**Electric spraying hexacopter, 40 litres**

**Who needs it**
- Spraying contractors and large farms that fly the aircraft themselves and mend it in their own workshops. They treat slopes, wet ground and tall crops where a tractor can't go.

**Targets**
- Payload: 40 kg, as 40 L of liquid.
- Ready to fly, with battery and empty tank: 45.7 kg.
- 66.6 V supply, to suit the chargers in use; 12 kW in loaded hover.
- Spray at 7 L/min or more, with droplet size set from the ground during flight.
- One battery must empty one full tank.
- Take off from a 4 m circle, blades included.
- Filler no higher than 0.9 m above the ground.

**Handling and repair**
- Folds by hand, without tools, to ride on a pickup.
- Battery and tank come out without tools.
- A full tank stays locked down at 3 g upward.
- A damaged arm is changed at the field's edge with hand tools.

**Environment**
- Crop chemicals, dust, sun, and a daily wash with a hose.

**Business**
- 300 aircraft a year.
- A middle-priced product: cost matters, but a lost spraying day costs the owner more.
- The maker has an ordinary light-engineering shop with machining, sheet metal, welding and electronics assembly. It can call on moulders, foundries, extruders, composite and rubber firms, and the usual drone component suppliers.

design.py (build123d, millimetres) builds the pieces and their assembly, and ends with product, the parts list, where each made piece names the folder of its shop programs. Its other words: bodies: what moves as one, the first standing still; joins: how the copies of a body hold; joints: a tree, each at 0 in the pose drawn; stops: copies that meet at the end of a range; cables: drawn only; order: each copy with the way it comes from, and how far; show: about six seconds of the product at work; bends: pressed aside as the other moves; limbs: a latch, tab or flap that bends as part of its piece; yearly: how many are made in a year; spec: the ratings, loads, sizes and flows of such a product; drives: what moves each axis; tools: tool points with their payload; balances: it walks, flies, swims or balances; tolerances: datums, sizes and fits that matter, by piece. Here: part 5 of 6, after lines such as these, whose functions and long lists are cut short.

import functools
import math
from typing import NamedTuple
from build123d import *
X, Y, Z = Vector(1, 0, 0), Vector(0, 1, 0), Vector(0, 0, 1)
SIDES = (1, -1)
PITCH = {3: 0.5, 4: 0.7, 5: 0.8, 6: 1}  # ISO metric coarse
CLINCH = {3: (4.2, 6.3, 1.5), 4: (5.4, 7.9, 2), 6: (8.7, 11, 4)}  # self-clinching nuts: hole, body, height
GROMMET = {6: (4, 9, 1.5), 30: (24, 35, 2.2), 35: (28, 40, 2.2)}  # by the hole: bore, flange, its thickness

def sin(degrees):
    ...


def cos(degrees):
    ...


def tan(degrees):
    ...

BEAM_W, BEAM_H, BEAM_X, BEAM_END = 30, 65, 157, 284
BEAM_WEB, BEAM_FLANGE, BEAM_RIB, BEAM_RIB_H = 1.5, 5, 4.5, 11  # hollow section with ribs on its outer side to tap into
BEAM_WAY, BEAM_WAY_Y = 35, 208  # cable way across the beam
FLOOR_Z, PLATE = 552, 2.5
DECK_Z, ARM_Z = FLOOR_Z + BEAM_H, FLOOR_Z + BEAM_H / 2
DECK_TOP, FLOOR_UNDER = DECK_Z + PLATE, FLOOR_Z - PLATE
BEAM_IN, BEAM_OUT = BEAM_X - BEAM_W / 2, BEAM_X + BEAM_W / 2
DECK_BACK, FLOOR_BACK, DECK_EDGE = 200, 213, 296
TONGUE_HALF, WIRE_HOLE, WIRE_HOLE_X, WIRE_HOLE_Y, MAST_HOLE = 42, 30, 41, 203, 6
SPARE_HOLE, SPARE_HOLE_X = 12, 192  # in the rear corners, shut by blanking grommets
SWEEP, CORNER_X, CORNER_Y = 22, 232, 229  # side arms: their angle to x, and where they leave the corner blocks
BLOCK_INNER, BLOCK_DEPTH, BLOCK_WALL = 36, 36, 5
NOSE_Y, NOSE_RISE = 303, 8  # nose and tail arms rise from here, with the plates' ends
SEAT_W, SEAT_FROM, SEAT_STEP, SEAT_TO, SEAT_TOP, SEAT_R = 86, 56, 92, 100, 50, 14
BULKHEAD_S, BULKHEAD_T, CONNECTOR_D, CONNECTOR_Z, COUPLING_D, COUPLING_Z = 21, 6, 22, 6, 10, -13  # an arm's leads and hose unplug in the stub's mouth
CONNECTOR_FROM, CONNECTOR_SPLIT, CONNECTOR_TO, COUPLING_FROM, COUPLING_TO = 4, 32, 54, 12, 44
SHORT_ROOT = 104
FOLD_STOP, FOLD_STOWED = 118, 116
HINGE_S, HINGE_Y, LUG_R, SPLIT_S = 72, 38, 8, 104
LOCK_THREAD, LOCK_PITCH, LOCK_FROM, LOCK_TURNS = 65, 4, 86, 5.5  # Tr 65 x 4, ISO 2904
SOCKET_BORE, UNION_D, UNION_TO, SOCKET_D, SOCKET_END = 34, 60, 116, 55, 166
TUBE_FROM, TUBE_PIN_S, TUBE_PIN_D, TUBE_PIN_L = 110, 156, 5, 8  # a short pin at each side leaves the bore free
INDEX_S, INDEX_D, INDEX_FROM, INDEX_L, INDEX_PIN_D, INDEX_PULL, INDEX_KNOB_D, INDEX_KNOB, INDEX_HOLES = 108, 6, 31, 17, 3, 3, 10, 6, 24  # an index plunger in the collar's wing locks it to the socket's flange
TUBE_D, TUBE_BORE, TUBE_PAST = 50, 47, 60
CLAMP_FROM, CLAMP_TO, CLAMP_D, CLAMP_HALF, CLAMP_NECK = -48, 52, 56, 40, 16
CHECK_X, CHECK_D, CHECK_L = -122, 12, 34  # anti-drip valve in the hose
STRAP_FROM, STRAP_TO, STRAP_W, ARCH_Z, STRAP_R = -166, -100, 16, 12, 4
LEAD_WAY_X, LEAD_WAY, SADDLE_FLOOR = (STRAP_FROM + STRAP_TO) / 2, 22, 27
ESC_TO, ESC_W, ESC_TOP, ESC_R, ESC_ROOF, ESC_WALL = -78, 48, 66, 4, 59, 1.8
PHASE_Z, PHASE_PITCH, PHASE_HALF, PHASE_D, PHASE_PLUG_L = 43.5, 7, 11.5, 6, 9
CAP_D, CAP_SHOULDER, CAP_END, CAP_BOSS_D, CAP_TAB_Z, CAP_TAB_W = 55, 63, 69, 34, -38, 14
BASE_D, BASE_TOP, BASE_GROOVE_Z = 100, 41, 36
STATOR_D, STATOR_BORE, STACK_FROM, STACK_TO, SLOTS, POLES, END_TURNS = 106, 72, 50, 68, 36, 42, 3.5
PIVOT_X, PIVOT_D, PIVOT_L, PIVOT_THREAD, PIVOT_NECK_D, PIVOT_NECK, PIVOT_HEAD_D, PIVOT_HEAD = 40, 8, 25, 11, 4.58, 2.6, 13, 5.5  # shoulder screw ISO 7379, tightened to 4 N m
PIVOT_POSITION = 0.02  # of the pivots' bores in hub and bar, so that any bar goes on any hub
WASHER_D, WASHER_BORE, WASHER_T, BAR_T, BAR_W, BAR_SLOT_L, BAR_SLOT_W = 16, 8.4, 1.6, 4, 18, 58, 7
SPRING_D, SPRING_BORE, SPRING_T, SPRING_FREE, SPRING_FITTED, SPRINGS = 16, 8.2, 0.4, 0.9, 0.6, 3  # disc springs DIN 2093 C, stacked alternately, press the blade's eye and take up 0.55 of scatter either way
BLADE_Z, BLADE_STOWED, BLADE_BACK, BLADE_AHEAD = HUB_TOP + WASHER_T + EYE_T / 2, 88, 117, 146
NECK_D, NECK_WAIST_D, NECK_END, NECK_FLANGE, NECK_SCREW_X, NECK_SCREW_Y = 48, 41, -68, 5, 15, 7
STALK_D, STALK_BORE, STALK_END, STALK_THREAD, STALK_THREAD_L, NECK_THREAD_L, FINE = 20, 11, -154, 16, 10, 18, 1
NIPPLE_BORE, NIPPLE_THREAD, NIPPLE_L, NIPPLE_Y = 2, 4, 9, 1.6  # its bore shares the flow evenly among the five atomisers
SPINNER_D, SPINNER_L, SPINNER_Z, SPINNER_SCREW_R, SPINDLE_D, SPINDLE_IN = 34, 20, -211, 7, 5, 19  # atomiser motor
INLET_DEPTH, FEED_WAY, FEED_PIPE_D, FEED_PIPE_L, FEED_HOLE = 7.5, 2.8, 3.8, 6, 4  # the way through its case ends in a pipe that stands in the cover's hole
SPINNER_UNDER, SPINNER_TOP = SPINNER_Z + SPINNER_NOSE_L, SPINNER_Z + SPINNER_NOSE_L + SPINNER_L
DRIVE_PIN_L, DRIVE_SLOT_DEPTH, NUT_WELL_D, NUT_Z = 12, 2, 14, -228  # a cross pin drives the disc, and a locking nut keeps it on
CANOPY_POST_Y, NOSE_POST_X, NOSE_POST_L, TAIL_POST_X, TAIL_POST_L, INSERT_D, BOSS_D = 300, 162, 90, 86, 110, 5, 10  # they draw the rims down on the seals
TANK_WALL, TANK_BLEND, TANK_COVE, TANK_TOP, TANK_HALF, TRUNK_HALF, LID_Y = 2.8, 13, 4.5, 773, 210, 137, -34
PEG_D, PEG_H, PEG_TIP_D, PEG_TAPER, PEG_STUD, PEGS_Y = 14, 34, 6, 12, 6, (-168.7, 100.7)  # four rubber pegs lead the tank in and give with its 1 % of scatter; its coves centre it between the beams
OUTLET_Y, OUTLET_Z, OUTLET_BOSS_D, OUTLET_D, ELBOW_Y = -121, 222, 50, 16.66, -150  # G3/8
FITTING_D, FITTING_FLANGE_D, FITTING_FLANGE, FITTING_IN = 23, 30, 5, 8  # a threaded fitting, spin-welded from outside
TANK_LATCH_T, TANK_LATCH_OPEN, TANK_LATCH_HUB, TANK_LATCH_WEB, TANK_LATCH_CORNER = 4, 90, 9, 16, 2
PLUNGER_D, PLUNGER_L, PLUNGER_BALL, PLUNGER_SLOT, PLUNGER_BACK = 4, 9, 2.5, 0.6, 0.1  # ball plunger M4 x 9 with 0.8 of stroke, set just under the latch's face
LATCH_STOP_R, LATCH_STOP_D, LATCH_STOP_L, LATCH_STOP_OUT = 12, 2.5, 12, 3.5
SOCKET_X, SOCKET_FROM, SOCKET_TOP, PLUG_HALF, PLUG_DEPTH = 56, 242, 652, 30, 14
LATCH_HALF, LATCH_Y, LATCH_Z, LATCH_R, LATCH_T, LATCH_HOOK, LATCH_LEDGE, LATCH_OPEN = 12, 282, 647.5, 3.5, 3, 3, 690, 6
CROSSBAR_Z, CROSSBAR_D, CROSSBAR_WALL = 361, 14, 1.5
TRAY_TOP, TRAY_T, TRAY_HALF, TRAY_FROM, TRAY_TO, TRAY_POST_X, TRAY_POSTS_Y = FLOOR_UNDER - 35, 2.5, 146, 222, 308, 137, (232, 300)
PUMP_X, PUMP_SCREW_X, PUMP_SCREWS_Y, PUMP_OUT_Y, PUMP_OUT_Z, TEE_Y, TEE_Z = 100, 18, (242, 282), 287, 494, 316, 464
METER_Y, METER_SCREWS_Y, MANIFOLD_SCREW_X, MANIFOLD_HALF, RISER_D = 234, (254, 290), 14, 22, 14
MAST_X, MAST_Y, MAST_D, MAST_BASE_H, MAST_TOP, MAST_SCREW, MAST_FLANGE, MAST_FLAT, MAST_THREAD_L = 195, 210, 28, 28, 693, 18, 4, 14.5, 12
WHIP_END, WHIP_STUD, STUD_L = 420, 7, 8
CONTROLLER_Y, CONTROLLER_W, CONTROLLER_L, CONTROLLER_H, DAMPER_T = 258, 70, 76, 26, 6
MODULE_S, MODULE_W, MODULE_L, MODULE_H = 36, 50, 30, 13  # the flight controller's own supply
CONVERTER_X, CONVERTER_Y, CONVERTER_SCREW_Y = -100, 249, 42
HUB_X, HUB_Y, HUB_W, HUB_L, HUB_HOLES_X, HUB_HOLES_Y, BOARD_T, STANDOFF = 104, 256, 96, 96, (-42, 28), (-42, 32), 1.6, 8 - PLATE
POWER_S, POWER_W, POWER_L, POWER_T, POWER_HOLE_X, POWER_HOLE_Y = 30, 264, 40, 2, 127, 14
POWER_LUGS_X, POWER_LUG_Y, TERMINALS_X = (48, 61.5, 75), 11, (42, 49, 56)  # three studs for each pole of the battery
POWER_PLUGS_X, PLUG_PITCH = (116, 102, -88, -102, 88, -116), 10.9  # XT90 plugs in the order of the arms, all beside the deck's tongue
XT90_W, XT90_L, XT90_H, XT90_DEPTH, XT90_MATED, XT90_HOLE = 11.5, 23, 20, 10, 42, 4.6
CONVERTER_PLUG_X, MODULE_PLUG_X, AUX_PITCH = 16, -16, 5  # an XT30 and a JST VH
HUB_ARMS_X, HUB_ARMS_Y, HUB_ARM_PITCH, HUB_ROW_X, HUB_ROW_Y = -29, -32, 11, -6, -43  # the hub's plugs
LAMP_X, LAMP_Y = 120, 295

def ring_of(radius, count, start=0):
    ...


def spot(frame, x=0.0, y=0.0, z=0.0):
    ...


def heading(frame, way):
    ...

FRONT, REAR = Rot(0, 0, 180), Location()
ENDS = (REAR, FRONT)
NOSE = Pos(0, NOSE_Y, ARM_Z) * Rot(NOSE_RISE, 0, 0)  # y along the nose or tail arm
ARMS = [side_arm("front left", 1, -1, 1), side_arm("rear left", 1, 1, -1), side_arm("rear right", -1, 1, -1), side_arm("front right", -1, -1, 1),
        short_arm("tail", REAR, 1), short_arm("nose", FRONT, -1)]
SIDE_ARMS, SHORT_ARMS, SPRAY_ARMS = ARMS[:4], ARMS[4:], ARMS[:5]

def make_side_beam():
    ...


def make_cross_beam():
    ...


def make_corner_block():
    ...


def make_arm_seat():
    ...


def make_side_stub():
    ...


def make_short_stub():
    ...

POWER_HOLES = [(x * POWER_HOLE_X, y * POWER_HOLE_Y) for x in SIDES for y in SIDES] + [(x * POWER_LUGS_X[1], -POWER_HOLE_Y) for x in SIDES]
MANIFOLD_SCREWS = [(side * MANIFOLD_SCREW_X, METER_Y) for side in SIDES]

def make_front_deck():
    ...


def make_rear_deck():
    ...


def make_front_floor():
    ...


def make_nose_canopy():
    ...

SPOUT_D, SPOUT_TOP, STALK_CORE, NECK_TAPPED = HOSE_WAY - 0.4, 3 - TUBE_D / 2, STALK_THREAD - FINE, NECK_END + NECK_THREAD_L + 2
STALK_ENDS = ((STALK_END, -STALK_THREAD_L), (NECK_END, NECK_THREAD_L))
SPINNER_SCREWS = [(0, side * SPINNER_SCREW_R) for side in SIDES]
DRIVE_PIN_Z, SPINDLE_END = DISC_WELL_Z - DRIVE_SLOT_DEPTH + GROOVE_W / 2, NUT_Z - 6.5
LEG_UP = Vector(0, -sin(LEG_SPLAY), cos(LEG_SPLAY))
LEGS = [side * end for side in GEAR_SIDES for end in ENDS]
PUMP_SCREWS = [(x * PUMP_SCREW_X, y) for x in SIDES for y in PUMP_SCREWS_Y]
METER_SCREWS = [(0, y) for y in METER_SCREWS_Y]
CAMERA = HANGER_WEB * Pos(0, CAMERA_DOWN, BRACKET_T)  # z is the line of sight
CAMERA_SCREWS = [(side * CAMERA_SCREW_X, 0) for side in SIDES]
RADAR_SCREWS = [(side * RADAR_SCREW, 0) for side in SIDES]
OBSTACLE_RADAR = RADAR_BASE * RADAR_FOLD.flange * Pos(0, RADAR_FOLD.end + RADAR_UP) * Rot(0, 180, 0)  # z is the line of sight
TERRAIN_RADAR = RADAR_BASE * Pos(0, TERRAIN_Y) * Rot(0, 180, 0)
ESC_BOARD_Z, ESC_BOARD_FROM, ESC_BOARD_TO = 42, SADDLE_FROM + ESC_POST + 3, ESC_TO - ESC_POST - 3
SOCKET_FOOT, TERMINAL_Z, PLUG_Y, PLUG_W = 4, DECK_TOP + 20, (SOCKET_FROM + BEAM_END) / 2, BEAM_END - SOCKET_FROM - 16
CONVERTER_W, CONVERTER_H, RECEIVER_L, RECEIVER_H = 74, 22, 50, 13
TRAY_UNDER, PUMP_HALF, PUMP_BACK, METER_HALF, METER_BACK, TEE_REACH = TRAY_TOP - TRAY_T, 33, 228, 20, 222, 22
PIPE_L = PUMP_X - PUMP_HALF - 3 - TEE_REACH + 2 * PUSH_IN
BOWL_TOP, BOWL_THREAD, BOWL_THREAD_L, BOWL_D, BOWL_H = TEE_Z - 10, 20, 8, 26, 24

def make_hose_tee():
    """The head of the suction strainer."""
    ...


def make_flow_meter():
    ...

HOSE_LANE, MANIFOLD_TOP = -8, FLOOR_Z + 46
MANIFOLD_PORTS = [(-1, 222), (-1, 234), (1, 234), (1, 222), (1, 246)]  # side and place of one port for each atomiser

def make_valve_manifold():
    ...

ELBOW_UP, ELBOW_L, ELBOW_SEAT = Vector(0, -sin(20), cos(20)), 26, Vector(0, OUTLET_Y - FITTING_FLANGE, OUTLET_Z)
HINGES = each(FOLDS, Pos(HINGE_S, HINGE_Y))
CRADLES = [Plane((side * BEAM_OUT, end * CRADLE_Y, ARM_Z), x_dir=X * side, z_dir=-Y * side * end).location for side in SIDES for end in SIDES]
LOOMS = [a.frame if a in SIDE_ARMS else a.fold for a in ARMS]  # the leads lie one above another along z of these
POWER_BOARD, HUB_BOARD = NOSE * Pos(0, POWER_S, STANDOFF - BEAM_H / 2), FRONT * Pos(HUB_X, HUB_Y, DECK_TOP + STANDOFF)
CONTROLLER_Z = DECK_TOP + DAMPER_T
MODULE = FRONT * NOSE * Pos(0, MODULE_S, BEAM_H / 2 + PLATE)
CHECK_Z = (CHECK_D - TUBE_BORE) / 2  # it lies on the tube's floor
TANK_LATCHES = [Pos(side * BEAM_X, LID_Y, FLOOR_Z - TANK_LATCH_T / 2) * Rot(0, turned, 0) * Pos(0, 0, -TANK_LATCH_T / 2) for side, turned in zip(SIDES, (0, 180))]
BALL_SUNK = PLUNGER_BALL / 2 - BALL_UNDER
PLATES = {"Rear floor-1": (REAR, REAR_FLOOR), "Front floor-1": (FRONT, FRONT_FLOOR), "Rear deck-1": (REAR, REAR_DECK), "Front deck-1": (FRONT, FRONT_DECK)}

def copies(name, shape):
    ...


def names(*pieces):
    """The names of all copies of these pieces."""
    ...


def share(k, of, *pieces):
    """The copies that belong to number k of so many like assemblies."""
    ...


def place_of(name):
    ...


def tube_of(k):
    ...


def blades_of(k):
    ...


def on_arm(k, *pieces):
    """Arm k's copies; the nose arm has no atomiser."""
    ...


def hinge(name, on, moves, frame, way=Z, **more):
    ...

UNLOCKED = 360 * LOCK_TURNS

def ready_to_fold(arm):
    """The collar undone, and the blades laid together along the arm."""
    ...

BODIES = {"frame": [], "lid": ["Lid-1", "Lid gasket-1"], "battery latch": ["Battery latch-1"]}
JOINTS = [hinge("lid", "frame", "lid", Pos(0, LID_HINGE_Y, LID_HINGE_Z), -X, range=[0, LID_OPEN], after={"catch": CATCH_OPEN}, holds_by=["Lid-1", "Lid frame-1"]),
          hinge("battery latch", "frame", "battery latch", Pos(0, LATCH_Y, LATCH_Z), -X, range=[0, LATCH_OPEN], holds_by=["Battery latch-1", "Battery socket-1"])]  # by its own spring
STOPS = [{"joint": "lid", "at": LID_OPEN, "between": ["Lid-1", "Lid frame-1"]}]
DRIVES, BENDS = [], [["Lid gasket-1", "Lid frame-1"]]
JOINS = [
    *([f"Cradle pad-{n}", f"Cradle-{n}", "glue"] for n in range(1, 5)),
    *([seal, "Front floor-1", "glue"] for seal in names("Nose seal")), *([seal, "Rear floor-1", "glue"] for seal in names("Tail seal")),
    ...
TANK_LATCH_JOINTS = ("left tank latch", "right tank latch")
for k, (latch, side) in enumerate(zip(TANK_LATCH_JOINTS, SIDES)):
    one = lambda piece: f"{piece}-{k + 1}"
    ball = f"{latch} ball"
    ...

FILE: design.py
for k, arm in enumerate(ARMS):
    one = lambda piece: f"{piece}-{k + 1}"
    limb, collar, lock, rotor, disc, fold = (f"{arm.name} {what}" for what in ("arm", "collar", "lock", "rotor", "disc", "fold"))
    BODIES[limb] = [tube_of(k), *on_arm(
        k, "Fold socket", "Hinge bush", "Tube pin", "Pod clamp", "Pinch screw", "Key screw", "Saddle", "Controller cover", "Speed controller", "Cover screw", "Lead guard", "Guard screw",
        "Socket bush", "Lead bush", "Phase plug", "Anti-drip valve", "Housing screw",
        "End cap", "Arm lamp", "Motor base", "Stator", "Bearing outer ring", "Motor screw",
        "Atomiser neck", "Neck screw", "Atomiser stalk", "Atomiser housing", "Feed cover", "Hose nipple", "Rinse plug", "Disc motor", "Disc motor screw")]
    BODIES[collar] = on_arm(k, "Lock collar", "Collar ring", "Collar plunger")
    BODIES[lock] = on_arm(k, "Collar pin")
    BODIES[rotor] = on_arm(k, "Bell", "Magnet ring", "Motor shaft", "Bearing inner ring", "Circlip", "Fan cover", "Blade hub", "Hub screw", "Blade washer", "Blade bar", "Disc spring", "Pivot screw")
    JOINTS += [
        # The collar holds the arm open. Folded, a side arm is held by the lips of its cradle's pad, and a short arm hangs
        hinge(fold, "frame", limb, HINGES[k], range=[0, FOLD_STOWED if arm in SIDE_ARMS else FOLD_STOP], after=ready_to_fold(arm),
              holds_by=[one("Lock collar"), one("Fold root")]),
        # The collar rides on the arm and folds with it, but the thread that it runs on is the root's, on the frame
        {**hinge(collar, limb, collar, arm.fold, X, range=[0, UNLOCKED], after={lock: INDEX_PULL}, holds_by=[one("Collar pin"), one("Fold socket")]),
         "type": "screw", "pitch": LOCK_PITCH, "comes_out": True},
        {**hinge(lock, collar, lock, place_of(one("Collar pin")), range=[0, INDEX_PULL], holds_by=[one("Collar pin"), one("Collar plunger")]), "type": "slide"},
        hinge(rotor, limb, rotor, arm.pod * Pos(0, 0, STACK_FROM), Z * arm.spin)]
    STOPS += [{"joint": fold, "at": 0, "between": [one("Fold socket"), one("Fold root")]}, {"joint": collar, "at": 0, "between": [one("Lock collar"), one("Fold socket")]}]
    DRIVES.append({"joint": rotor, "by": [one("Stator"), one("Magnet ring")], "rated": 8, "peak": 15, "speed": 3000 * 6})  # 0.1 N m per A, at 80 A and 150 A
    for j, name in enumerate(blades_of(k)):
        BODIES[f"{arm.name} blade {j + 1}"] = [name]
        JOINTS.append(hinge(f"{arm.name} blade {j + 1}", rotor, f"{arm.name} blade {j + 1}", place_of(name), range=sorted((-arm.spin * BLADE_BACK, arm.spin * BLADE_AHEAD)), holds_by=[on_arm(k, "Blade washer")[2 * j], name]))
    if arm in SHORT_ARMS:
        STOPS.append({"joint": fold, "at": FOLD_STOP, "between": [one("Fold socket"), one("Fold root")]})
    if arm in SPRAY_ARMS:
        BODIES[disc] = on_arm(k, "Disc spindle", "Drive pin", "Atomiser disc", "Disc nut")
        JOINS.append([one("Drive pin"), one("Disc spindle"), "press"])
        JOINTS.append(hinge(disc, limb, disc, arm.pod * Pos(0, 0, SPINNER_Z), -Z))
        DRIVES.append({"joint": disc, "by": [one("Disc motor"), one("Disc spindle")], "rated": 0.036, "peak": 0.08, "speed": 7000 * 6})
    JOINS += [
        [tube_of(k), one("Fold socket"), "glue"], *([pin, one("Fold socket"), "press"] for pin in on_arm(k, "Tube pin")),
        [one("Saddle"), tube_of(k), "glue"], [one("Pod clamp"), tube_of(k), "clamp"],
        [one("End cap"), tube_of(k), "press"], [one("Arm lamp"), one("End cap"), "press"], [one("Speed controller"), one("Controller cover"), "glue"],
        [one("Stator"), one("Motor base"), "glue"], [one("Magnet ring"), one("Bell"), "glue"], [one("Motor shaft"), one("Bell"), "press"],
        [one("Bulkhead"), names("Side stub", "Short stub")[k], "press"], [one("Arm socket"), one("Bulkhead"), "press"], [one("Arm plug"), one("Arm socket"), "press"],
        [names("Hose coupling", "Coupling blank")[k], one("Bulkhead"), "press"], [one("Lead bush"), one("Saddle"), "press"], [one("Phase plug"), one("Speed controller"), "press"],
        [one("Circlip"), one("Motor shaft"), "snap"], [one("Hinge clip"), one("Hinge pin"), "snap"],
        *([bush, one("Fold socket"), "press"] for bush in on_arm(k, "Hinge bush", "Socket bush")),
        *([race, one("Motor base"), "press"] for race in on_arm(k, "Bearing outer ring")), *([race, one("Motor shaft"), "press"] for race in on_arm(k, "Bearing inner ring"))]


# ---------------------------------------------------------------- Order of assembly
def put(what, way=None, travel=40):
    return {"put": [what] if isinstance(what, str) else what, **({"from": Vector(way), "travel": travel} if way is not None else {})}


def group(name, *steps):
    return {"group": name, "steps": list(steps)}


def axially(copies_, travel=30, way=Z):
    """Screws, nuts and pins, each along its own axis."""
    steps = {}
    for name in copies_:
        steps.setdefault(tuple(round(v, 4) for v in heading(place_of(name), way)), []).append(name)
    return [put(alike, direction, travel) for direction, alike in steps.items()]


def facing(copies_, side):
    """Those screws whose heads are up (1) or down (-1)."""
    return [name for name in copies_ if heading(place_of(name), Z).Z * side > 0]


def frame_steps():
    screws, riders = names("Beam screw", "Block screw"), lambda plate: [a for a, b, how in JOINS if b == plate and how == "press"]
    plates = [group(plate, put(plate), *axially(riders(plate))) for plate in PLATES]
    return [
        *plates, put("Side beam-1"), put(names("Cross beam"), -X), put("Side beam-2", -X), *axially(names("Beam grommet")[:2] + names("Beam grommet")[3:5], 10),
        *axially(names("Beam grommet")[2::3], 10, -Z), *axially(names("Corner block"), 30, X),
        put("@Front floor-1", -Z), put("@Rear floor-1", -Z), *axially(names("Arm seat"), 60, Y), *axially(facing(names("Frame pin"), -1), 15),
        *axially(names("Side stub", "Short stub"), 60, X), *axially(facing(screws, -1)), *axially(names("Seat plate"), 60, -Z), *axially(names("Seat screw")),
        group("power board", put("Power board-1"), *axially(names("Motor socket"))), put("@power board", heading(POWER_BOARD, Z), 30),
        *axially(names("Board screw")[:len(POWER_HOLES)]), *axially(names("Motor plug"), 15),
        put("Valve manifold-1", Z, 70), *axially(names("Manifold screw")),
        put("@Front deck-1", Z), put("@Rear deck-1", Z), *axially(facing(names("Frame pin"), 1), 15), *axially(facing(screws, 1)),
        *axially(names("Deck grommet", "Mast grommet", "Blanking grommet"), 10),
        put(["Battery socket-1", "Battery latch-1"], Z), *axially(names("Socket screw"), 45), put("Socket seal-1", Z), *axially(["Power module-1"]), put(names("Battery guide", "Tank peg"), Z, 60), *axially(names("Guide screw"), 40),
        put("Hub board-1", Z), *axially(names("Board screw")[len(POWER_HOLES):]),
        put(["Converter-1", "Damper pad-1"], Z), *axially(names("Converter screw")), put("Flight controller-1", Z), put("Receiver-1", Z),
        put(names("Mast base"), Z), *axially(names("Mast screw")), put(names("Satellite antenna"), Z), put("Status lamp-1", -Z),
        put("Camera hanger-1", -Z), *axially(names("Hanger screw")), *axially(names("Camera", "Camera lens")), *axially(names("Camera screw"), 15),
        *axially(names("Tray post")),
        group("pumps", put("Hose tee-1"), put("Outlet strainer-1", -Z), *axially(names("Suction pipe")), put("Pump-1", -X), put("Pump-2", X), put("Pump tray-1", Z), put("Flow meter-1", Y, 90), *axially(names("Pump screw"))),
        put("@pumps", -Z), *axially(names("Tray screw"))]


def gear_steps():
    sleeves, steps = ("Left sleeve-1", "Right sleeve-1", "Right sleeve-2", "Left sleeve-2"), []
    for k, leg in enumerate(LEGS):
        n, down = k + 1, heading(leg, -LEG_UP)
        steps += [
            group(f"leg socket {n}", put(f"Leg flange-{n}"), put(sleeves[k], -Z)),
            group(f"leg {n}", put(f"Leg-{n}"), {"put": [f"Foot-{n}"], "in_place": "poured"}, put(f"Leg band-{n}", -down, 240), put(f"@leg socket {n}", -down, 60),
                  *axially([f"Leg bolt-{n}"], 45), *axially([f"Leg nut-{n}"]))]
    for k, side in enumerate(("left", "right")):
        rear, front = 2 * k + 1, 2 * k + 2
        steps.append(group(f"{side} gear", put(f"Skid-{k + 1}"), put(f"Skid coupler-{rear}", Y), put(f"Skid coupler-{front}", -Y), put(f"@leg {rear}", Y), put(f"@leg {front}", -Y),
                           *axially(share(k, 2, "Skid screw"))))
    return [
        *steps, put("@left gear", -Z), put("@right gear", -Z), *axially(names("Flange screw"), 12),
        group("rear crossbar", put("Crossbar-1"), put("Bar end-1", X), put("Bar end-3", -X)),
        group("radars", put("Radar bracket-1"), *axially(names("Obstacle radar", "Terrain radar")), *axially(names("Radar screw"), 12), put(names("Radar post"), Z), *axially(names("Post screw"))),
        group("front crossbar", put("@radars"), put("Crossbar-2", X, 220), *axially(names("Post set screw")), put("Bar end-2", X), put("Bar end-4", -X)),
        *(put(f"@{end} crossbar", heading(ENDS[k], -LEG_UP), 25) for k, end in enumerate(("rear", "front"))),
        *axially(names("Band bolt")), *axially(names("Band nut")), put(names("Whip antenna"), -Z, 10)]


def arm_steps(k):
    arm, one = ARMS[k], lambda piece: f"{piece}-{k + 1}"
    out, up = heading(arm.frame, X), heading(arm.frame, Z)
    lower, upper = zip(on_arm(k, "Bearing outer ring"), on_arm(k, "Bearing inner ring"))
    named = lambda what: f"{arm.name} {what}"
    steps = [
        group(named("bell"), put(one("Bell")), put(one("Motor shaft"), up, 55), put(one("Magnet ring"), -up)),
        # A hollow anvil reaches the upper bearing's inner ring through the empty lower seat; the lower bearing follows, pressed on both rings, with the shaft's head and the base's flange backed
        group(named("motor"), put(one("Motor base")), put(list(upper), up), put(one("Stator"), up), put("@" + named("bell"), up, 50), put(list(lower), -up), put(one("Circlip"), -up, 15),
              put(one("Fan cover"), up), put(one("Blade hub"), up), *axially(on_arm(k, "Hub screw"))),
        group(named("controller"), put(one("Controller cover")), put(one("Speed controller"), -up)),
        group(named("cap"), put(one("End cap")), put(one("Arm lamp"), -out))]
    spray = []
    if arm in SPRAY_ARMS:
        steps.append(group(named("spinner"), put(one("Feed cover")), put(on_arm(k, "Disc motor", "Disc spindle"), up, 50), *axially(on_arm(k, "Disc motor screw")), put(one("Hose nipple"), up),
                           put(one("Rinse plug"), up), put(one("Drive pin"), out, 60), put(one("Atomiser disc"), -up), put(one("Disc nut"), -up)))
        spray = [put(one("Atomiser neck"), -up), *axially(on_arm(k, "Neck screw"), 45), put(one("Atomiser stalk"), -up), put(one("Atomiser housing"), -up), put("@" + named("spinner"), -up, 50),
                 *axially(on_arm(k, "Housing screw"), 15)]
    return steps + [
        group(named("socket"), put(one("Fold socket")), *axially(on_arm(k, "Hinge bush")), put(one("Socket bush"), out, 70), put(tube_of(k), out, 70), *axially(on_arm(k, "Tube pin"), 15),
              *(put(valve, out, 200) for valve in on_arm(k, "Anti-drip valve"))),
        group(named("collar"), put(one("Lock collar")), put(one("Collar ring"), -out, 45)),
        group(named("arm"), put(one("Fold root")), put("@" + named("socket"), out, 50), *axially([one("Hinge pin")], 65), *axially([one("Hinge clip")], 15, -X),
              {"put": ["@" + named("collar")], "path": [out * LOCK_TURNS * LOCK_PITCH, out * arm.reach], "lead": LOCK_PITCH, "at": arm.frame.position},
              *axially(on_arm(k, "Collar plunger", "Collar pin"), 20),
              put(one("Saddle"), out, 270), put(one("Pod clamp"), out, 120), *axially(on_arm(k, "Pinch screw")), put("@" + named("cap"), out),
              put(one("Lead bush"), up), put("@" + named("controller"), up), *axially(on_arm(k, "Cover screw")),
              put("@" + named("motor"), up), *axially(on_arm(k, "Motor screw"), 15), {"put": [one("Phase plug")], "path": [out * PHASE_PLUG_L, up * 70]},
              put(one("Lead guard"), up), *axially(on_arm(k, "Guard screw")), *spray, *axially([one("Key screw")])),
        group(named("bulkhead"), put(one("Bulkhead")), put([one("Arm socket"), names("Hose coupling", "Coupling blank")[k]], out)),
        put("@" + named("bulkhead"), out, 50), put(one("Arm plug"), out),
        put("@" + named("arm"), out, 60), *axially(on_arm(k, "Root screw"))]


def closing_steps():
    washers = names("Blade washer")
    return [
        *(group(f"cradle {n}", put(f"Cradle-{n}"), put(f"Cradle pad-{n}", Y)) for n in range(1, 5)),
        *(put(f"@cradle {k + 1}", heading(at, X), 20) for k, at in enumerate(CRADLES)), *axially(names("Cradle screw"), 14),
        put(names("Nose seal"), -Y + Z * 0.2, 60), put(names("Tail seal"), Y + Z * 0.2, 60),
        *(group(f"{end.lower()} canopy", put(f"{end} canopy-1"), put(share(k, 2, "Canopy insert"), -Z, 120), put(names(f"{end} post"), -Z, 130)) for k, end in enumerate(("Nose", "Tail"))),
        put("@nose canopy", Z, 160), put("@tail canopy", Z, 160), *axially(names("Canopy screw"), 90), *axially(names("Floor screw")),
        group("lid", put("Lid-1"), put("Lid gasket-1", -Z)),
        group("tank", put("Tank-1"), put("Lid frame-1", Z), *axially(names("Tank vent")), put("Outlet fitting-1", -Y),
              put("Outlet elbow-1", -Y), put("Fill screen-1", Z, 70), put("@lid", Z), put("Lid pin-1", X, 50), put("Lid pin-2", -X, 50)),
        put(names("Latch stop pin"), -Z, 15), put("@tank", Z, 540),
        *({**put(latch, -Z, 20), "turn": {"at": at.position, "axis": heading(at, -Z), "angle": TANK_LATCH_OPEN}} for latch, at in zip(names("Tank latch"), TANK_LATCHES)),
        *(group(f"latch bush {n}", put(f"Latch bush-{n}"), put(f"Latch washer-{n}", Z, 10)) for n in (1, 2)),
        *(put(f"@latch bush {n}", -Z, 20) for n in (1, 2)), *axially(names("Latch screw")), *(put(share(k, 2, "Latch plunger", "Latch ball"), -Z, 20) for k in range(2)),
        {**put("Battery-1", Z, 420), "aside": {"Battery latch-1": Y * (LATCH_HOOK + 0.5)}},
        *axially(washers[::2]), *axially(names("Blade CCW", "Blade CW")), *axially(washers[1::2]), *axially(names("Blade bar")),
        *(step for n in range(SPRINGS) for step in axially(names("Disc spring")[n::SPRINGS], way=Z * (-1) ** n)), *axially(names("Pivot screw"), 40)]


# ---------------------------------------------------------------- Cables and hoses
def lead(d, finish, *corners):
    """A cable through corners, each a point on the frame or (body, point), bent to a little over three diameters."""
    bodies, points = zip(*(c if isinstance(c, tuple) else ("frame", c) for c in corners))
    ways = [(b - a).normalized() for a, b in zip(points, points[1:])]
    through = [[bodies[0], points[0], ways[0]]]
    for body, point, before, after in zip(bodies[1:], points[1:], ways, ways[1:]):
        reach = 3.15 * d * tan(before.get_angle(after) / 2)
        through += [[body, point - before * reach, before], [body, point + after * reach, after]] if reach > 1 else [[body, point, after]]
    return {"d": d, "finish": finish, "through": through + [[bodies[-1], points[-1], ways[-1]]]}


RED, BLACK, HOSE = "red rubber", "black rubber", "#d8d8d4 rubber"
DATA_LANE, FLIGHT_LANE, MINUS_LANE, PLUS_LANE, SIGNAL_LANE = 19, 14, 8.5, 3, -2.5  # heights in the beams, one above another
BEAM_LANES_X = {"rear": 163, "front": 156.5, "through": 150}
HUB_PORTS = {
    **{a.name: (HUB_ARMS_X, HUB_ARMS_Y + k * HUB_ARM_PITCH) for k, a in enumerate(ARMS)},
    **{name: (HUB_ROW_X, y) for name, y in (("left pump", -31), ("right pump", -19), ("obstacle radar", -7), ("terrain radar", 2), ("camera", 11), ("valve", 20))},
    **{name: (x, HUB_ROW_Y) for name, x in (("flow meter", -30), ("status lamp", -19), ("receiver", -9), ("converter", 8))}, "flight controller": (-14, 42)}
WIRE_SLOTS = {side: iter(ring_of(GROMMET[WIRE_HOLE][0] / 2 - 3.5, 11)) for side in SIDES}


SHEATH_D, SHEATH_TO, SLACK_R, SLACK_PITCH, SLACK_LEAD = 16, 175, 17.5, 56, 14
SLACK_FROM = SHEATH_TO + 46
CONTACTS = {PLUS_LANE: (3.2, CONNECTOR_Z + 2), MINUS_LANE: (-3.2, CONNECTOR_Z + 2), SIGNAL_LANE: (0, CONNECTOR_Z - 4), HOSE_LANE: (0, COUPLING_Z)}  # where each lane meets the bulkhead
BUNDLED, SLACK_START = 4.1, {PLUS_LANE: 45, MINUS_LANE: 135, SIGNAL_LANE: 225, HOSE_LANE: 315}  # how far from the axis, and at what angle, each lies in the sheath and enters the coil


def into_stub(arm, lane):
    """The end of a lead of the frame, at the arm's socket or hose coupling."""
    return [spot(LOOMS[ARMS.index(arm)], s, *CONTACTS[lane]) for s in (-12, COUPLING_FROM if lane == HOSE_LANE else CONNECTOR_FROM)]


def down_the_arm(arm, lane, *end):
    """From the arm's plug through the fold, round two loose turns in the tube that pay out when it folds, and on to corners given in the pod's frame."""
    limb, loom, turns = f"{arm.name} arm", LOOMS[ARMS.index(arm)], range(0, 721, 60)
    coil = [(SLACK_FROM + SLACK_PITCH * a / 360 + SLACK_LEAD * ((a == turns[-1]) - (a == 0)), SLACK_R * cos(SLACK_START[lane] + a), SLACK_R * sin(SLACK_START[lane] + a)) for a in turns]
    start, bundled = COUPLING_TO if lane == HOSE_LANE else CONNECTOR_TO, (BUNDLED * cos(SLACK_START[lane]), BUNDLED * sin(SLACK_START[lane]))
    return [*(spot(loom, s, *CONTACTS[lane]) for s in (start, start + 5)), spot(loom, HINGE_S - 4, *bundled),
            *((limb, spot(loom, *p)) for p in ((TUBE_FROM + 20, *bundled), (SHEATH_TO + 8, *bundled), *coil)), *((limb, spot(arm.pod, *p)) for p in end)]


def to_controller(arm, lane, x, y):
    return down_the_arm(arm, lane, (STRAP_FROM - 10, y, 0), (LEAD_WAY_X + x, y, 0), (LEAD_WAY_X + x, y, ESC_BOARD_Z))


def out_of_beam(arm, x, lane):
    """From a lane in the side beam to the arm's stub."""
    if arm in SIDE_ARMS:
        s = (x - CORNER_X) / cos(SWEEP)
        return [spot(arm.frame, s, 0, lane), spot(arm.frame, -BLOCK_DEPTH - 6, 0, lane)]
    end, across = ENDS[ARMS.index(arm) - 4], spot(arm.fold, -SHORT_ROOT + 4, 0, lane)
    return [Vector(x, across.Y, ARM_Z + lane), Vector(across.X, across.Y, ARM_Z + lane), spot(arm.fold, SEAT_FROM - SHORT_ROOT - 8, 0, lane)]


def side_of(arm):
    """The side beam that an arm's leads run in."""
    return math.copysign(1, arm.frame.position.X) if arm in SIDE_ARMS else -1


def lane_x(arm):
    return BEAM_LANES_X[arm.name.split()[0] if arm in SIDE_ARMS else "through"]


def from_power_board(x, y, lane, beam_x):
    """Up from a small plug's pin, along the cross beam, and into a side beam's open end."""
    foot, z = spot(POWER_BOARD, x, y, POWER_T), ARM_Z + lane
    return [foot, foot + heading(POWER_BOARD, Z) * (z - foot.Z), Vector(x, BEAM_END + 7, z), Vector(beam_x, BEAM_END + 7, z)]


def from_motor_plug(x, y, lane, drop_x):
    """Up from a mated XT90, in an arch over its neighbours, and down to a lane."""
    foot = spot(POWER_BOARD, x, y, POWER_T + XT90_MATED)
    top = foot + heading(POWER_BOARD, Z) * (20 + (max(POWER_PLUGS_X) - abs(x)) / 2 * (abs(drop_x) > abs(x)))
    return [foot, top, Vector(drop_x, top.Y, top.Z), Vector(drop_x, top.Y, ARM_Z + lane)]


def wire_slot(side):
    x, y = next(WIRE_SLOTS[side])
    return lambda z: Vector(side * WIRE_HOLE_X + x, -WIRE_HOLE_Y + y, z)


def from_hub(port, rise=30):
    foot = spot(HUB_BOARD, *HUB_PORTS[port], BOARD_T)
    return [foot, foot + Z * rise]


def below_deck(port, side, z):
    """From a plug of the hub, down through the deck's wire hole on that side."""
    start, slot = from_hub(port), wire_slot(side)
    behind = [Vector(-WIRE_HOLE_X - 6, -WIRE_HOLE_Y, start[1].Z)] if side > 0 else []
    return [*start, *behind, slot(start[1].Z), slot(z)]


def from_bay(arm, lane):
    """From the front bay through the beam's wall, and on to the arm."""
    side, x, z = side_of(arm), lane_x(arm), ARM_Z + lane
    way = [Vector(side * (BEAM_IN - 30), -BEAM_WAY_Y - 2, z)]
    if arm.name.startswith("front"):
        return way + [spot(arm.frame, -BLOCK_DEPTH - 10, 0, lane)]
    return way + [Vector(side * x, -BEAM_WAY_Y - 2, z), *out_of_beam(arm, x if arm in SIDE_ARMS else side * x, lane)]


def arm_leads(k):
    arm, side, limb = ARMS[k], side_of(ARMS[k]), f"{ARMS[k].name} arm"
    in_pod = lambda *points: [(limb, spot(arm.pod, *p)) for p in points]
    leads = []
    for pole, lane, colour in ((1, PLUS_LANE, RED), (-1, MINUS_LANE, BLACK)):
        pin = (POWER_PLUGS_X[k], pole * PLUG_PITCH / 2)
        if arm.name == "tail":
            way = from_motor_plug(*pin, lane, TONGUE_HALF + 12)
            way += [Vector(spot(arm.fold, 0, 0, lane).X, way[-1].Y, way[-1].Z), spot(arm.fold, SEAT_FROM - SHORT_ROOT, 0, lane)]
        else:
            way = [*from_motor_plug(*pin, lane, side * lane_x(arm)), *out_of_beam(arm, lane_x(arm) * (1 if arm in SIDE_ARMS else side), lane)]
        leads += [lead(5, colour, *way, *into_stub(arm, lane)), lead(5, colour, *to_controller(arm, lane, 0, 6 * pole))]
    if arm.name == "nose":
        start = from_hub(arm.name)
        over = spot(FRONT * NOSE, TONGUE_HALF + 14, 14)
        way = [*start, Vector(over.X, over.Y, start[1].Z), over, spot(arm.fold, 14 - SHORT_ROOT, 0, SIGNAL_LANE)]
    else:
        way = [*below_deck(arm.name, side, ARM_Z + SIGNAL_LANE), *from_bay(arm, SIGNAL_LANE)]
    leads += [lead(4, BLACK, *way, *into_stub(arm, SIGNAL_LANE)), lead(4, BLACK, *to_controller(arm, SIGNAL_LANE, -6, 0))]
    # A smooth polyamide sheath holds the bundle together across the fold; it slides out of the tube as the arm folds, and pushes the leads back as it opens
    leads.append(lead(SHEATH_D, NYLON, spot(arm.frame, HINGE_S), *((limb, spot(arm.frame, s)) for s in (TUBE_FROM + 20, SHEATH_TO))))
    leads += [lead(PHASE_D, colour, *in_pod((ESC_TO + PHASE_PLUG_L, y, PHASE_Z), (1 - BASE_D / 2, y, PHASE_Z + 0.7))) for y, colour in ((-PHASE_PITCH, RED), (0, BLACK), (PHASE_PITCH, "blue rubber"))]
    leads.append(lead(2, BLACK, *in_pod((LEAD_WAY_X + 5, 3, ESC_BOARD_Z), (LEAD_WAY_X + 5, 3, 12), (TUBE_PAST - 25, 3, 12), (TUBE_PAST - 10, 0, 0), (CAP_END - 8, 0, 0))))
    if arm in SPRAY_ARMS:
        port = spot(FRONT, MANIFOLD_PORTS[k][0] * MANIFOLD_HALF, MANIFOLD_PORTS[k][1], ARM_Z + HOSE_LANE)
        leads += [
            lead(3, BLACK, *in_pod((LEAD_WAY_X + 6, -2, ESC_BOARD_Z), (LEAD_WAY_X + 6, -2, 4), (0, -3.2, 4), (0, -3.2, SPINNER_TOP))),
            lead(6, HOSE, port, port + X * side * 40, *from_bay(arm, HOSE_LANE), *into_stub(arm, HOSE_LANE)),
            lead(6, HOSE, *down_the_arm(  # it passes through the anti-drip valve and goes on over the barb
                arm, HOSE_LANE, (STRAP_FROM, 0, CHECK_Z), (CHECK_X + CHECK_L + 8, 0, CHECK_Z), (CLAMP_FROM, NIPPLE_Y, -2), (0, NIPPLE_Y, -2),
                (0, NIPPLE_Y, SPINNER_TOP + NIPPLE_L)))]
    return leads

def frame_leads():
    front = lambda *p: spot(FRONT, *p)
    leads, pump_z, receiver_z = [], TRAY_UNDER - 22, CONTROLLER_Z + CONTROLLER_H + RECEIVER_H / 2
    for side, lane, colour in ((1, PLUS_LANE, RED), (-1, MINUS_LANE, BLACK)):
        for terminal, x in zip(TERMINALS_X, POWER_LUGS_X):
            lug = spot(POWER_BOARD, side * x, POWER_LUG_Y, POWER_T)
            leads.append(lead(6, colour, Vector(side * terminal, BEAM_END, TERMINAL_Z), lug + heading(POWER_BOARD, Z) * (TERMINAL_Z - lug.Z) / cos(NOSE_RISE), lug))
        x, y, z = -CONVERTER_X + 24 + 4 * side, -DECK_EDGE - 16, DECK_TOP + 10
        leads.append(lead(3, colour, *from_power_board(CONVERTER_PLUG_X, side * AUX_PITCH / 2, lane, BEAM_LANES_X["through"]), Vector(BEAM_LANES_X["through"], y, ARM_Z + lane),
                          Vector(x, y, z), Vector(x, -CONVERTER_Y - CONVERTER_W / 2, z)))
    for side in SIDES:
        for foot, lane, end in ((DECK_TOP + MAST_BASE_H - 9, 9, Vector(side * 24, CONTROLLER_L / 2 - CONTROLLER_Y, CONTROLLER_Z + 12)),
                                (FLOOR_UNDER + WHIP_STUD, 0, Vector(side * 10, RECEIVER_L / 2 - CONTROLLER_Y, receiver_z))):
            slot, z = wire_slot(side), ARM_Z + lane
            leads.append(lead(2, BLACK, Vector(side * MAST_X, -MAST_Y, foot), Vector(side * MAST_X, -MAST_Y, z), Vector(side * (BEAM_IN - 20), -MAST_Y - 6, z), slot(z), slot(end.Z),
                              Vector(end.X, -WIRE_HOLE_Y + 4, end.Z), end))
        name = "left pump" if side > 0 else "right pump"
        leads += [
            lead(4, BLACK, *below_deck(name, side, pump_z), Vector(side * PUMP_X, -WIRE_HOLE_Y, pump_z), Vector(side * PUMP_X, -PUMP_BACK, pump_z)),
            lead(10, HOSE, front(side * (PUMP_X - PUMP_HALF - 3), PUMP_OUT_Y, PUMP_OUT_Z), front(side * METER_HALF, PUMP_OUT_Y, PUMP_OUT_Z))]
    elbow, above = Vector(0, ELBOW_Y, OUTLET_Z) + ELBOW_UP * ELBOW_L, CONTROLLER_Z + CONTROLLER_H + 22
    converter = front(CONVERTER_X + 27, CONVERTER_Y - 27, DECK_TOP + CONVERTER_H)
    camera, obstacle, terrain = spot(FRONT * CAMERA, -34, -19, 10), spot(FRONT * OBSTACLE_RADAR, 0, 24), spot(FRONT * TERRAIN_RADAR, 10, -31, 7)
    lamp, lamp_z = Vector(LAMP_X, LAMP_Y, FLOOR_UNDER), ARM_Z + HOSE_LANE
    through, ahead, pickup = -BEAM_LANES_X["through"], -DECK_EDGE - 42, Vector(0, OUTLET_Y + FITTING_IN, OUTLET_Z)
    feed, nose_face, data = spot(MODULE, MODULE_W / 2, 0, MODULE_H / 2), CONTROLLER_Y + CONTROLLER_L / 2, Vector(-PLUG_HALF, BEAM_END, DECK_TOP + 8)
    return leads + [
        lead(4, RED, *from_power_board(MODULE_PLUG_X, 0, FLIGHT_LANE, through), Vector(through, feed.Y, ARM_Z + FLIGHT_LANE), Vector(-HUB_X, feed.Y, ARM_Z + FLIGHT_LANE),
             Vector(feed.X - 40, feed.Y, feed.Z), feed),
        lead(4, BLACK, spot(MODULE, 0, -MODULE_L / 2, MODULE_H / 2), front(0, nose_face, CONTROLLER_Z + 4)),
        lead(3, BLACK, spot(MODULE, -10, -8, MODULE_H), front(-10, nose_face + 24, receiver_z), front(-10, CONTROLLER_Y + RECEIVER_L / 2, receiver_z)),
        lead(3, BLACK, front(10, nose_face, CONTROLLER_Z + 12), front(10, nose_face + 12, CONTROLLER_Z + 12), front(10, nose_face + 12, receiver_z), front(10, CONTROLLER_Y + RECEIVER_L / 2, receiver_z)),
        lead(3, BLACK, data, data + Y * 26, Vector(-TONGUE_HALF - 14, data.Y + 26, data.Z), Vector(-HUB_X, data.Y + 26, ARM_Z + DATA_LANE), Vector(through, data.Y + 26, ARM_Z + DATA_LANE),
             Vector(through, ahead + 14, ARM_Z + DATA_LANE), Vector(-HUB_X, ahead + 14, ARM_Z + DATA_LANE), Vector(-TONGUE_HALF - 22, ahead + 14, CONTROLLER_Z + 16),
             front(28, -ahead - 14, CONTROLLER_Z + 16), front(28, nose_face, CONTROLLER_Z + 16)),
        lead(10, HOSE, pickup, pickup + Y * 14, Vector(0, LID_Y - 20, OUTLET_Z - 18), Vector(0, LID_Y, OUTLET_Z - 18)),  # it draws from the sump's floor
        lead(12, HOSE, elbow, elbow + ELBOW_UP * 155, front(0, TEE_Y - 58, TEE_Z), front(0, TEE_Y - TEE_REACH, TEE_Z)),
        lead(10, HOSE, front(0, METER_Y, TRAY_UNDER), front(0, METER_Y, FLOOR_Z)),
        lead(5, BLACK, converter, Vector(converter.X, converter.Y, above), Vector(-WIRE_HOLE_X, converter.Y, above), *from_hub("converter")[::-1]),
        lead(4, BLACK, *from_hub("flight controller", 18), front(CONTROLLER_W / 2, nose_face - 8, DECK_TOP + STANDOFF + BOARD_T + 18)),
        lead(3, BLACK, *from_hub("receiver"), front(RECEIVER_L / 2 - 6, CONTROLLER_Y, receiver_z)),
        lead(3, BLACK, *below_deck("valve", 1, MANIFOLD_TOP - 6), front(-13, METER_Y, MANIFOLD_TOP - 6)),
        lead(3, BLACK, *below_deck("flow meter", 1, pump_z), front(0, WIRE_HOLE_Y, pump_z), front(0, METER_BACK, pump_z)),
        lead(3, BLACK, *below_deck("camera", 1, TRAY_TOP + 16), Vector(camera.X, camera.Y, TRAY_TOP + 16), camera),
        lead(3, BLACK, *below_deck("obstacle radar", -1, TEE_Z), front(10, WIRE_HOLE_Y + 16, obstacle.Z + 20), obstacle),
        lead(3, BLACK, *below_deck("terrain radar", -1, TEE_Z), Vector(terrain.X, terrain.Y + 16, CROSSBAR_Z), terrain + Y * 16, terrain),
        lead(3, BLACK, *below_deck("status lamp", 1, lamp_z + 13), Vector(BEAM_LANES_X["through"], -BEAM_WAY_Y, lamp_z + 13), Vector(BEAM_LANES_X["through"], LAMP_Y + 6, lamp_z),
             Vector(LAMP_X, LAMP_Y, lamp_z), lamp)]


# ---------------------------------------------------------------- What each piece is
DARK, CARBON, NYLON, STEEL = "#29292b anodised", "#46464a plastic", "#262628 plastic", "stainless steel"
ALLOY, PROFILE, SHEET = "aluminium 6061-T6", "aluminium 6063-T6", "aluminium 5052-H32"


def thread(male, d, pitch, start, end):
    return {"male": male, "d": d, "pitch": pitch, "from": Vector(start), "to": Vector(end)}


def tapped_at(points, z, depth, size=4):
    return [thread(False, size, PITCH[size], (x, y, z), (x, y, z + depth)) for x, y in points]


def made(material, finish, *pieces, **more):
    return {name: {"folder": name.lower().replace(" ", "_"), "material": material, "finish": finish, **more} for name in pieces}


def standard(size, *pieces):
    return {name: {"bought": size, "finish": STEEL} for name in pieces}


def unit(what, material, finish, grams, **more):
    return {"bought": what, "material": material, "finish": finish, "grams": grams, **more}


def post(length):
    return unit(f"hexagon standoff M4 x {length:g} + {STUD_L}, male-female, aluminium", "aluminium", DARK, round(0.11 * length),
                threads=[thread(True, 4, PITCH[4], (0, 0, 0), -Z * STUD_L), thread(False, 4, PITCH[4], Z * length, Z * (length - STUD_L))])


def pivot_tolerances(face, z):
    """Both pivots' bores, from the face that they are bored from and from each other."""
    bores = [[side * PIVOT_X, PIVOT_D / 2, z] for side in SIDES]
    return {"general": "ISO 2768-mK", "datums": [[PIVOT_X, (PIVOT_D + BAR_W) / 4, face], *bores], "features": [{"at": at, "size": "H7", "position": PIVOT_POSITION} for at in bores]}


def rubber_grommet(hole, panel, grams):
    return unit(f"rubber grommet for a {hole} mm hole, {hole} x {GROMMET[hole][0]}, {panel} mm panel", "rubber", "black rubber", grams, flexible=True)


MOTOR = "frameless outrunner motor 106 x 18, 36 slots, 42 poles, 95 rpm/V, 75 V 150 A, IPX6"
ARM_CONNECTOR = "round hybrid connector, keyed, two poles of 100 A and five signal pins, IP67"
BATTERY_SOCKET = "battery blade socket with floating contacts and a sprung latch, two poles, 100 V 300 A, 600 A for 10 s, and a CAN pair"
STRAINER = "suction strainer, 50 mesh, with a screw bowl, one inlet and two outlets for 12 mm hose"
DISC_MOTOR = f"sealed brushless atomiser motor {SPINNER_D} x {SPINNER_L} with driver and a feed passage through its case, 48 V 35 W, 7000 rpm"
PLUNGER = f"ball plunger M{PLUNGER_D} x {PLUNGER_L}, slot, stainless, 4 to 9 N, with a locking patch"
INDEX_PLUNGER = f"index plunger M{INDEX_D} with a pull knob and a parked position, pin {INDEX_PIN_D}, stroke {INDEX_PULL}, stainless"
CAMERA_UNIT = "FPV camera with two LED lamps, 12 V 10 W, IP67"
PIECES = {
    **made(PROFILE, DARK, "Side beam", "Cross beam", "Saddle"),
    **made(ALLOY, DARK, "Corner block", "Arm seat", "Side stub", "Short stub", "Fold socket", "Pod clamp", "Controller cover", "Motor base", "Bell", "Blade hub", "Blade bar",
           "Leg", "Skid", "Skid coupler", "Left sleeve", "Right sleeve", "Leg flange", "Bar end", "Crossbar", "Radar post", "Mast base"),
    **made(ALLOY, DARK, "Fold root", "Lock collar"),
    **made("acetal (POM)", NYLON, "Atomiser neck", threads=[thread(False, STALK_THREAD, FINE, Z * NECK_END, Z * NECK_TAPPED)]),
    **made(ALLOY, DARK, "Atomiser stalk", threads=[thread(True, STALK_THREAD, FINE, Z * (z + math.copysign(2, length)), Z * (z + length)) for z, length in STALK_ENDS]),
    **made("acetal (POM)", NYLON, "Atomiser housing", threads=[thread(False, STALK_THREAD, FINE, Z * STALK_END, Z * (STALK_END - STALK_THREAD_L - 2))]),
    **made("acetal (POM)", NYLON, "Feed cover", "Atomiser disc", "Battery guide"),
    **made(SHEET, "#8e8e90 anodised", "Front deck", "Rear deck"),
    **made(SHEET, DARK, "Front floor", "Rear floor", "Fan cover", "Pump tray", "Camera hanger", "Radar bracket", "Seat plate"),
    **made("stainless steel 420", STEEL, "Hinge pin", "Motor shaft"),
    **made("PA6-GF30", NYLON, "Cradle", "Lead guard", "Leg band"),
    **made("PA6-GF30", "#333335 plastic", "Blade CCW", "Blade CW"),
    **made("ASA", "#f0141e plastic", "Nose canopy", "Tail canopy"),
    **made("silicone", "#303034 translucent plastic", "End cap"),
    **made("HDPE", "#c4c4c4 plastic", "Tank"),
    **made("HDPE", NYLON, "Lid frame"),
    **made("PP", NYLON, "Lid"),
    **made("rubber EPDM", "black rubber", "Foot", "Cradle pad", "Bulkhead"),
    **made("foam", "black foam", "Nose seal", "Tail seal", "Socket seal", "Lid gasket", "Damper pad"),
    **made("FR4", "green", "Power board", "Hub board"),
    **made(ALLOY, DARK, "Tank latch"), **made("stainless steel 303", STEEL, "Latch bush"),
    **standard("ISO7380 M5x8", "Beam screw"), **standard("ISO7380 M5x12", "Block screw", "Socket screw", "Latch screw"), **standard("DIN137 M8", "Latch washer"),
    **standard("ISO7380 M5x40", "Leg bolt"), **standard("ISO7040 M5", "Leg nut"), **standard("ISO10642 M4x10", "Root screw"), **standard("ISO4762 M5x20", "Pinch screw"),
    **standard("ISO4762 M5x6", "Key screw"),
    **standard("ISO7380 M5x10", "Flange screw"), **standard("ISO7380 M4x10", "Post screw"), **standard("ISO7380 M4x6", "Skid screw"),
    **standard("ISO7380 M4x8", "Cradle screw", "Hanger screw", "Camera screw", "Radar screw", "Tray screw", "Pump screw", "Manifold screw", "Floor screw"),
    **standard("STANDOFF M3x8", "Board standoff"), **{f"Clinch nut M{size}": {"bought": f"CLINCH M{size}", "finish": STEEL} for size in CLINCH},
    **standard("ISO7380 M4x25", "Guide screw"),
    **standard("ISO7380 M4x20", "Band bolt"), **standard("ISO10511 M4", "Band nut", "Disc nut"), **standard("ISO4762 M4x12", "Motor screw"), **standard("ISO7380 M4x20", "Hub screw"),
    **standard("ISO4762 M4x35", "Neck screw"), **standard("ISO4762 M3x25", "Cover screw"),
    **standard("ISO7380 M3x8", "Guard screw", "Canopy screw", "Converter screw", "Mast screw", "Seat screw", "Housing screw", "Board screw"), **standard("ISO7380 M3x12", "Disc motor screw"),
    **standard("ISO4026 M5x6", "Post set screw"), **standard("DIN6799 6", "Hinge clip"),
    "Disc spring": unit(f"disc spring DIN 2093 C, {SPRING_D} x {SPRING_BORE} x {SPRING_T}, stainless, free {SPRING_FREE}, 130 N at {SPRING_FITTED}", "stainless spring steel", STEEL, 0.47, flexible=True),
    **standard("BEARING 6002-2RS", "Bearing outer ring", "Bearing inner ring"),
    "Collar ring": {"bought": "ORING 55x2", "material": "rubber NBR", "finish": "black rubber"},
    "Hinge bush": unit("flanged plain bush 8 x 10 x 10, flange 15, plastic", "filled pa6 with solid lubricant", "dark grey plastic", 0.55),
    "Lid pin": unit("centre-grooved pin ISO 8742 3 x 30, stainless", "stainless steel", STEEL, 1.7),
    "Tube pin": unit("grooved pin ISO 8740 5 x 8, stainless", "stainless steel", STEEL, 1.2),
    "Frame pin": unit("slotted spring pin ISO 8752 5 x 8, stainless", "stainless spring steel", STEEL, 0.75),
    "Drive pin": unit("slotted spring pin ISO 8752 2.5 x 12, stainless", "stainless spring steel", STEEL, 0.3),
    "Circlip": unit("shaft circlip DIN 471 15 x 1, groove 14.3 x 1.1, stainless", "stainless spring steel", STEEL, 0.718),
    "Blade washer": {"bought": "NYLON M8", "finish": "white plastic"},
    "Pivot screw": unit("shoulder screw 8 x 25, M6, ISO 7379, 12.9, zinc flake", "alloy steel 12.9", "zinc steel", 17, threads=[thread(True, 6, 1, -Z * PIVOT_NECK, -Z * PIVOT_THREAD)]),
    "Tray post": post(FLOOR_UNDER - TRAY_TOP), "Nose post": post(NOSE_POST_L), "Tail post": post(TAIL_POST_L),
    "Canopy insert": {"bought": "INSERT M4x8", "finish": "brass"},
    "Tank peg": unit(f"rubber stop buffer {PEG_D} x {PEG_H}, tapered, on a steel base with a stud M4 x {PEG_STUD}", "rubber EPDM", "black rubber", 7,
                     threads=[thread(True, 4, PITCH[4], (0, 0, 0), -Z * PEG_STUD)]),
    "Latch plunger": unit(PLUNGER, "stainless steel", STEEL, 0.67, threads=[thread(True, PLUNGER_D, PITCH[PLUNGER_D], (0, 0, 0), Z * PLUNGER_L)]),
    "Latch ball": unit(PLUNGER, "hardened stainless steel", STEEL, 0.064),
    "Collar plunger": unit(INDEX_PLUNGER, "stainless steel", STEEL, 2.8, threads=[thread(True, INDEX_D, PITCH[INDEX_D], (0, 0, 0), Z * INDEX_L)]),
    "Collar pin": unit(INDEX_PLUNGER, "stainless steel", STEEL, 4.8),
    "Latch stop pin": unit(f"slotted spring pin ISO 8752 {LATCH_STOP_D} x {LATCH_STOP_L}, stainless", "stainless spring steel", STEEL, 0.3),
    "Blanking grommet": unit(f"rubber blanking grommet for a {SPARE_HOLE} mm hole, {PLATE} mm panel", "rubber", "black rubber", 0.6, flexible=True),
    "Lead bush": unit(f"open nylon bush for a {LEAD_WAY} mm hole", "PA6", NYLON, 1.2), "Socket bush": unit(f"open nylon bush for a {SOCKET_BORE} mm hole", "PA6", NYLON, 1.7),
    "Arm socket": unit(ARM_CONNECTOR, "PA6-GF30 V0 and copper", NYLON, 15), "Arm plug": unit(ARM_CONNECTOR, "PA6-GF30 V0 and copper", NYLON, 15),
    "Motor socket": unit("XT90 socket for boards, upright, 90 A", "PA6 V0 and brass", "yellow plastic", 7),
    "Motor plug": unit("XT90 plug with hood, 90 A", "PA6 V0 and brass", "yellow plastic", 8),
    "Phase plug": unit("three-pole motor plug with 6 mm bullet contacts, keyed, 150 A", "PA6 V0 and copper", NYLON, 9),
    "Hose coupling": unit("push-in union for 6 mm hose", "PBT", NYLON, 3),
    "Coupling blank": unit("blanking plug, 10 mm", "PBT", NYLON, 2),
    "Anti-drip valve": unit("in-line check valve for 6 mm hose, push-in, opens at 0.3 bar, FKM seal", "PP", NYLON, 5),
    "Beam grommet": rubber_grommet(BEAM_WAY, BEAM_WEB, 5), "Deck grommet": rubber_grommet(WIRE_HOLE, PLATE, 4.4), "Mast grommet": rubber_grommet(MAST_HOLE, PLATE, 0.2),
    "Tank vent": unit("duckbill check valve for a 4 mm hole, flange 6, opens at 2 mbar", "rubber FKM", "black rubber", 0.2),
    "Suction pipe": unit(f"polyamide tube 12 x 9, cut to {PIPE_L}", "PA12", "#d8d8d4 plastic", 4),
    "Long tube": unit("carbon-epoxy tube 50 x 47 x 912, drilled", "carbon fibre", CARBON, 322),
    "Short tube": unit("carbon-epoxy tube 50 x 47 x 497, drilled", "carbon fibre", CARBON, 175),
    "Stator": unit(MOTOR, "electrical steel and copper", "copper", 620),
    "Magnet ring": unit(MOTOR, "steel and neodymium", "#29292b paint", 280),
    "Speed controller": unit("brushless speed controller module, 18S 150 A, PWM input, 12 V lamp output, potted", "FR4 and aluminium", "green plastic", 130),
    "Arm lamp": unit("LED navigation lamp, 12 V 1 W", "PC", "white plastic", 4),
    "Disc motor": unit(DISC_MOTOR, "anodised aluminium, steel and copper", DARK, 80, threads=tapped_at(SPINNER_SCREWS, SPINNER_Z, 6, 3) + tapped_at([(0, NIPPLE_Y)], SPINNER_TOP, -INLET_DEPTH)),
    "Disc spindle": unit(DISC_MOTOR, "stainless steel", STEEL, 6, threads=[thread(True, 4, PITCH[4], Z * NUT_Z, Z * SPINDLE_END)]),
    "Hose nipple": unit("hose barb fitting M4, hose 4 mm, straight, stainless", "stainless steel 316", STEEL, 1.3, threads=[thread(True, 4, PITCH[4], (0, 0, 0), -Z * NIPPLE_THREAD)]),
    "Rinse plug": unit("screw plug M6 with seal, nylon", "PA6", NYLON, 1, threads=[thread(True, 6, 1, (0, 0, 0), -Z * 7)]),
    "Battery": unit("lithium battery 18S 66.6 V 30 Ah, with protection board, thermistors, fuse and switch", "lithium cells in a PC case", "#b4b4b4 plastic", 13700),
    "Battery socket": unit(BATTERY_SOCKET, "PA6-GF30 V0 and copper", NYLON, 200), "Battery latch": unit(BATTERY_SOCKET, "aluminium", "#b4b4b4 anodised", 13),
    "Power module": unit("flight power module, 75 V to 5 V 3 A and 12 V 1 A, with voltage sensing, potted", "aluminium", DARK, 35),
    "Converter": unit("step-down converter, 75 V to 48 V 8 A, current-limited, potted", "aluminium", "aluminium", 210),
    "Flight controller": unit("flight controller with inertial sensors, barometer and RTK receiver, two supply inputs, 5 V 3 W", "aluminium", "aluminium", 140),
    "Receiver": unit("radio link 2.4 GHz for sticks, two-way telemetry and video, 12 V 3 W", "aluminium", DARK, 40),
    "Satellite antenna": unit("helical GNSS antenna with compass", "ASA", NYLON, 25, threads=[thread(True, STALK_THREAD, FINE, Z * MAST_BASE_H, Z * (MAST_BASE_H - 9))]),
    "Whip antenna": unit("whip antenna 2.4 GHz, M6 stud", "TPU", NYLON, 12, threads=[thread(True, 6, 1, (0, 0, 0), Z * WHIP_STUD)]),
    "Status lamp": unit("LED status lamp, 5 V 1 W, self-adhesive", "PC", NYLON, 15),
    "Camera": unit(CAMERA_UNIT, "aluminium", DARK, 90, threads=tapped_at(CAMERA_SCREWS, 0, 8)),
    "Camera lens": unit(CAMERA_UNIT, "glass", "white plastic", 1),
    "Obstacle radar": unit("obstacle radar 24 GHz, 12 V 2 W, CAN", "PC", NYLON, 85, threads=tapped_at(RADAR_SCREWS, 0, 8)),
    "Terrain radar": unit("terrain radar 24 GHz, 12 V 2 W, CAN", "PC", NYLON, 85, threads=tapped_at(RADAR_SCREWS, 0, 8)),
    "Pump": unit("brushless diaphragm pump with driver, 48 V 80 W, 4 L/min, 5 bar", "PP and aluminium", NYLON, 480, threads=tapped_at(PUMP_SCREWS, TRAY_UNDER, -8)),
    "Hose tee": unit(STRAINER, "PP", NYLON, 20, threads=[thread(True, BOWL_THREAD, 1.5, (0, TEE_Y, BOWL_TOP), (0, TEE_Y, BOWL_TOP - BOWL_THREAD_L))]),
    "Flow meter": unit("flow meter 0.5 to 10 L/min, two inlets, 5 V", "PP", NYLON, 90, threads=tapped_at(METER_SCREWS, TRAY_UNDER, -8)),
    "Valve manifold": unit("solenoid shut-off valve with five-way manifold, 12 V 6 W", "PP", NYLON, 110, threads=tapped_at(MANIFOLD_SCREWS, FLOOR_Z, 8)),
    "Outlet fitting": unit("spin-weld tank fitting G3/8, female", "HDPE", "#c4c4c4 plastic", 4, threads=[thread(False, OUTLET_D, 1.337, ELBOW_SEAT, ELBOW_SEAT + Y * (FITTING_FLANGE + FITTING_IN))]),
    "Outlet elbow": unit("elbow G3/8 with a self-sealing quick coupling for 12 mm hose, FKM seals", "PP", NYLON, 22,
                         threads=[thread(True, OUTLET_D, 1.337, ELBOW_SEAT, ELBOW_SEAT + Y * (FITTING_FLANGE + FITTING_IN))]),
    "Outlet strainer": unit(STRAINER, "PP and stainless steel", NYLON, 12, threads=[thread(False, BOWL_THREAD, 1.5, (0, TEE_Y, BOWL_TOP), (0, TEE_Y, BOWL_TOP - BOWL_THREAD_L - 3))]),
    "Fill screen": unit("filler basket, 30 mesh", "PP and stainless steel", "#d0d0d0 plastic", 60),
}


ROTOR_TURNS, DISC_TURNS = 3.4, 7.3
SPRAYING = {**{f"{a.name} rotor": 360 * ROTOR_TURNS for a in ARMS}, **{f"{a.name} disc": 360 * DISC_TURNS for a in SPRAY_ARMS}}
PULLING = {f"{a.name} lock": INDEX_PULL for a in ARMS}  # the collars' pins are parked before the collars turn
STOWING = {joint: value for a in ARMS for joint, value in ready_to_fold(a).items() if joint not in PULLING}
RELEASING = {"battery latch": LATCH_OPEN, **{f"{latch} ball": BALL_SUNK for latch in TANK_LATCH_JOINTS}}
HANGING = {"tail": 107, "nose": 110}  # unlocked, the short arms hang here by their weight; the side arms lie in their cradles
FOLDING = [{f"{a.name} fold": HANGING.get(a.name, FOLD_STOWED) for a in ARMS if a.name.startswith("front") == last}
           for last in (False, True)]  # the front side arms fold last and open first, as their atomisers cross the rear rotors' way

if __name__ == "__main__":
    assembly = Compound(children=[
        *copies("Side beam", make_side_beam()),  # Side beam
        *copies("Cross beam", make_cross_beam()),  # Cross beam
        *copies("Corner block", make_corner_block()),  # Corner block
        *copies("Arm seat", make_arm_seat()),  # Arm seat
        *copies("Side stub", make_side_stub()),  # Side stub
        *copies("Short stub", make_short_stub()),  # Short stub
        *copies("Front deck", make_front_deck()),  # Front deck
        *copies("Front floor", make_front_floor()),  # Front floor
        *copies("Nose canopy", make_nose_canopy()),  # Nose canopy
        *copies("Hose tee", make_hose_tee()),  # Hose tee
        *copies("Flow meter", make_flow_meter()),  # Flow meter
        *copies("Valve manifold", make_valve_manifold()),  # Valve manifold
        *copies("Rear deck", make_rear_deck()),  # Rear deck
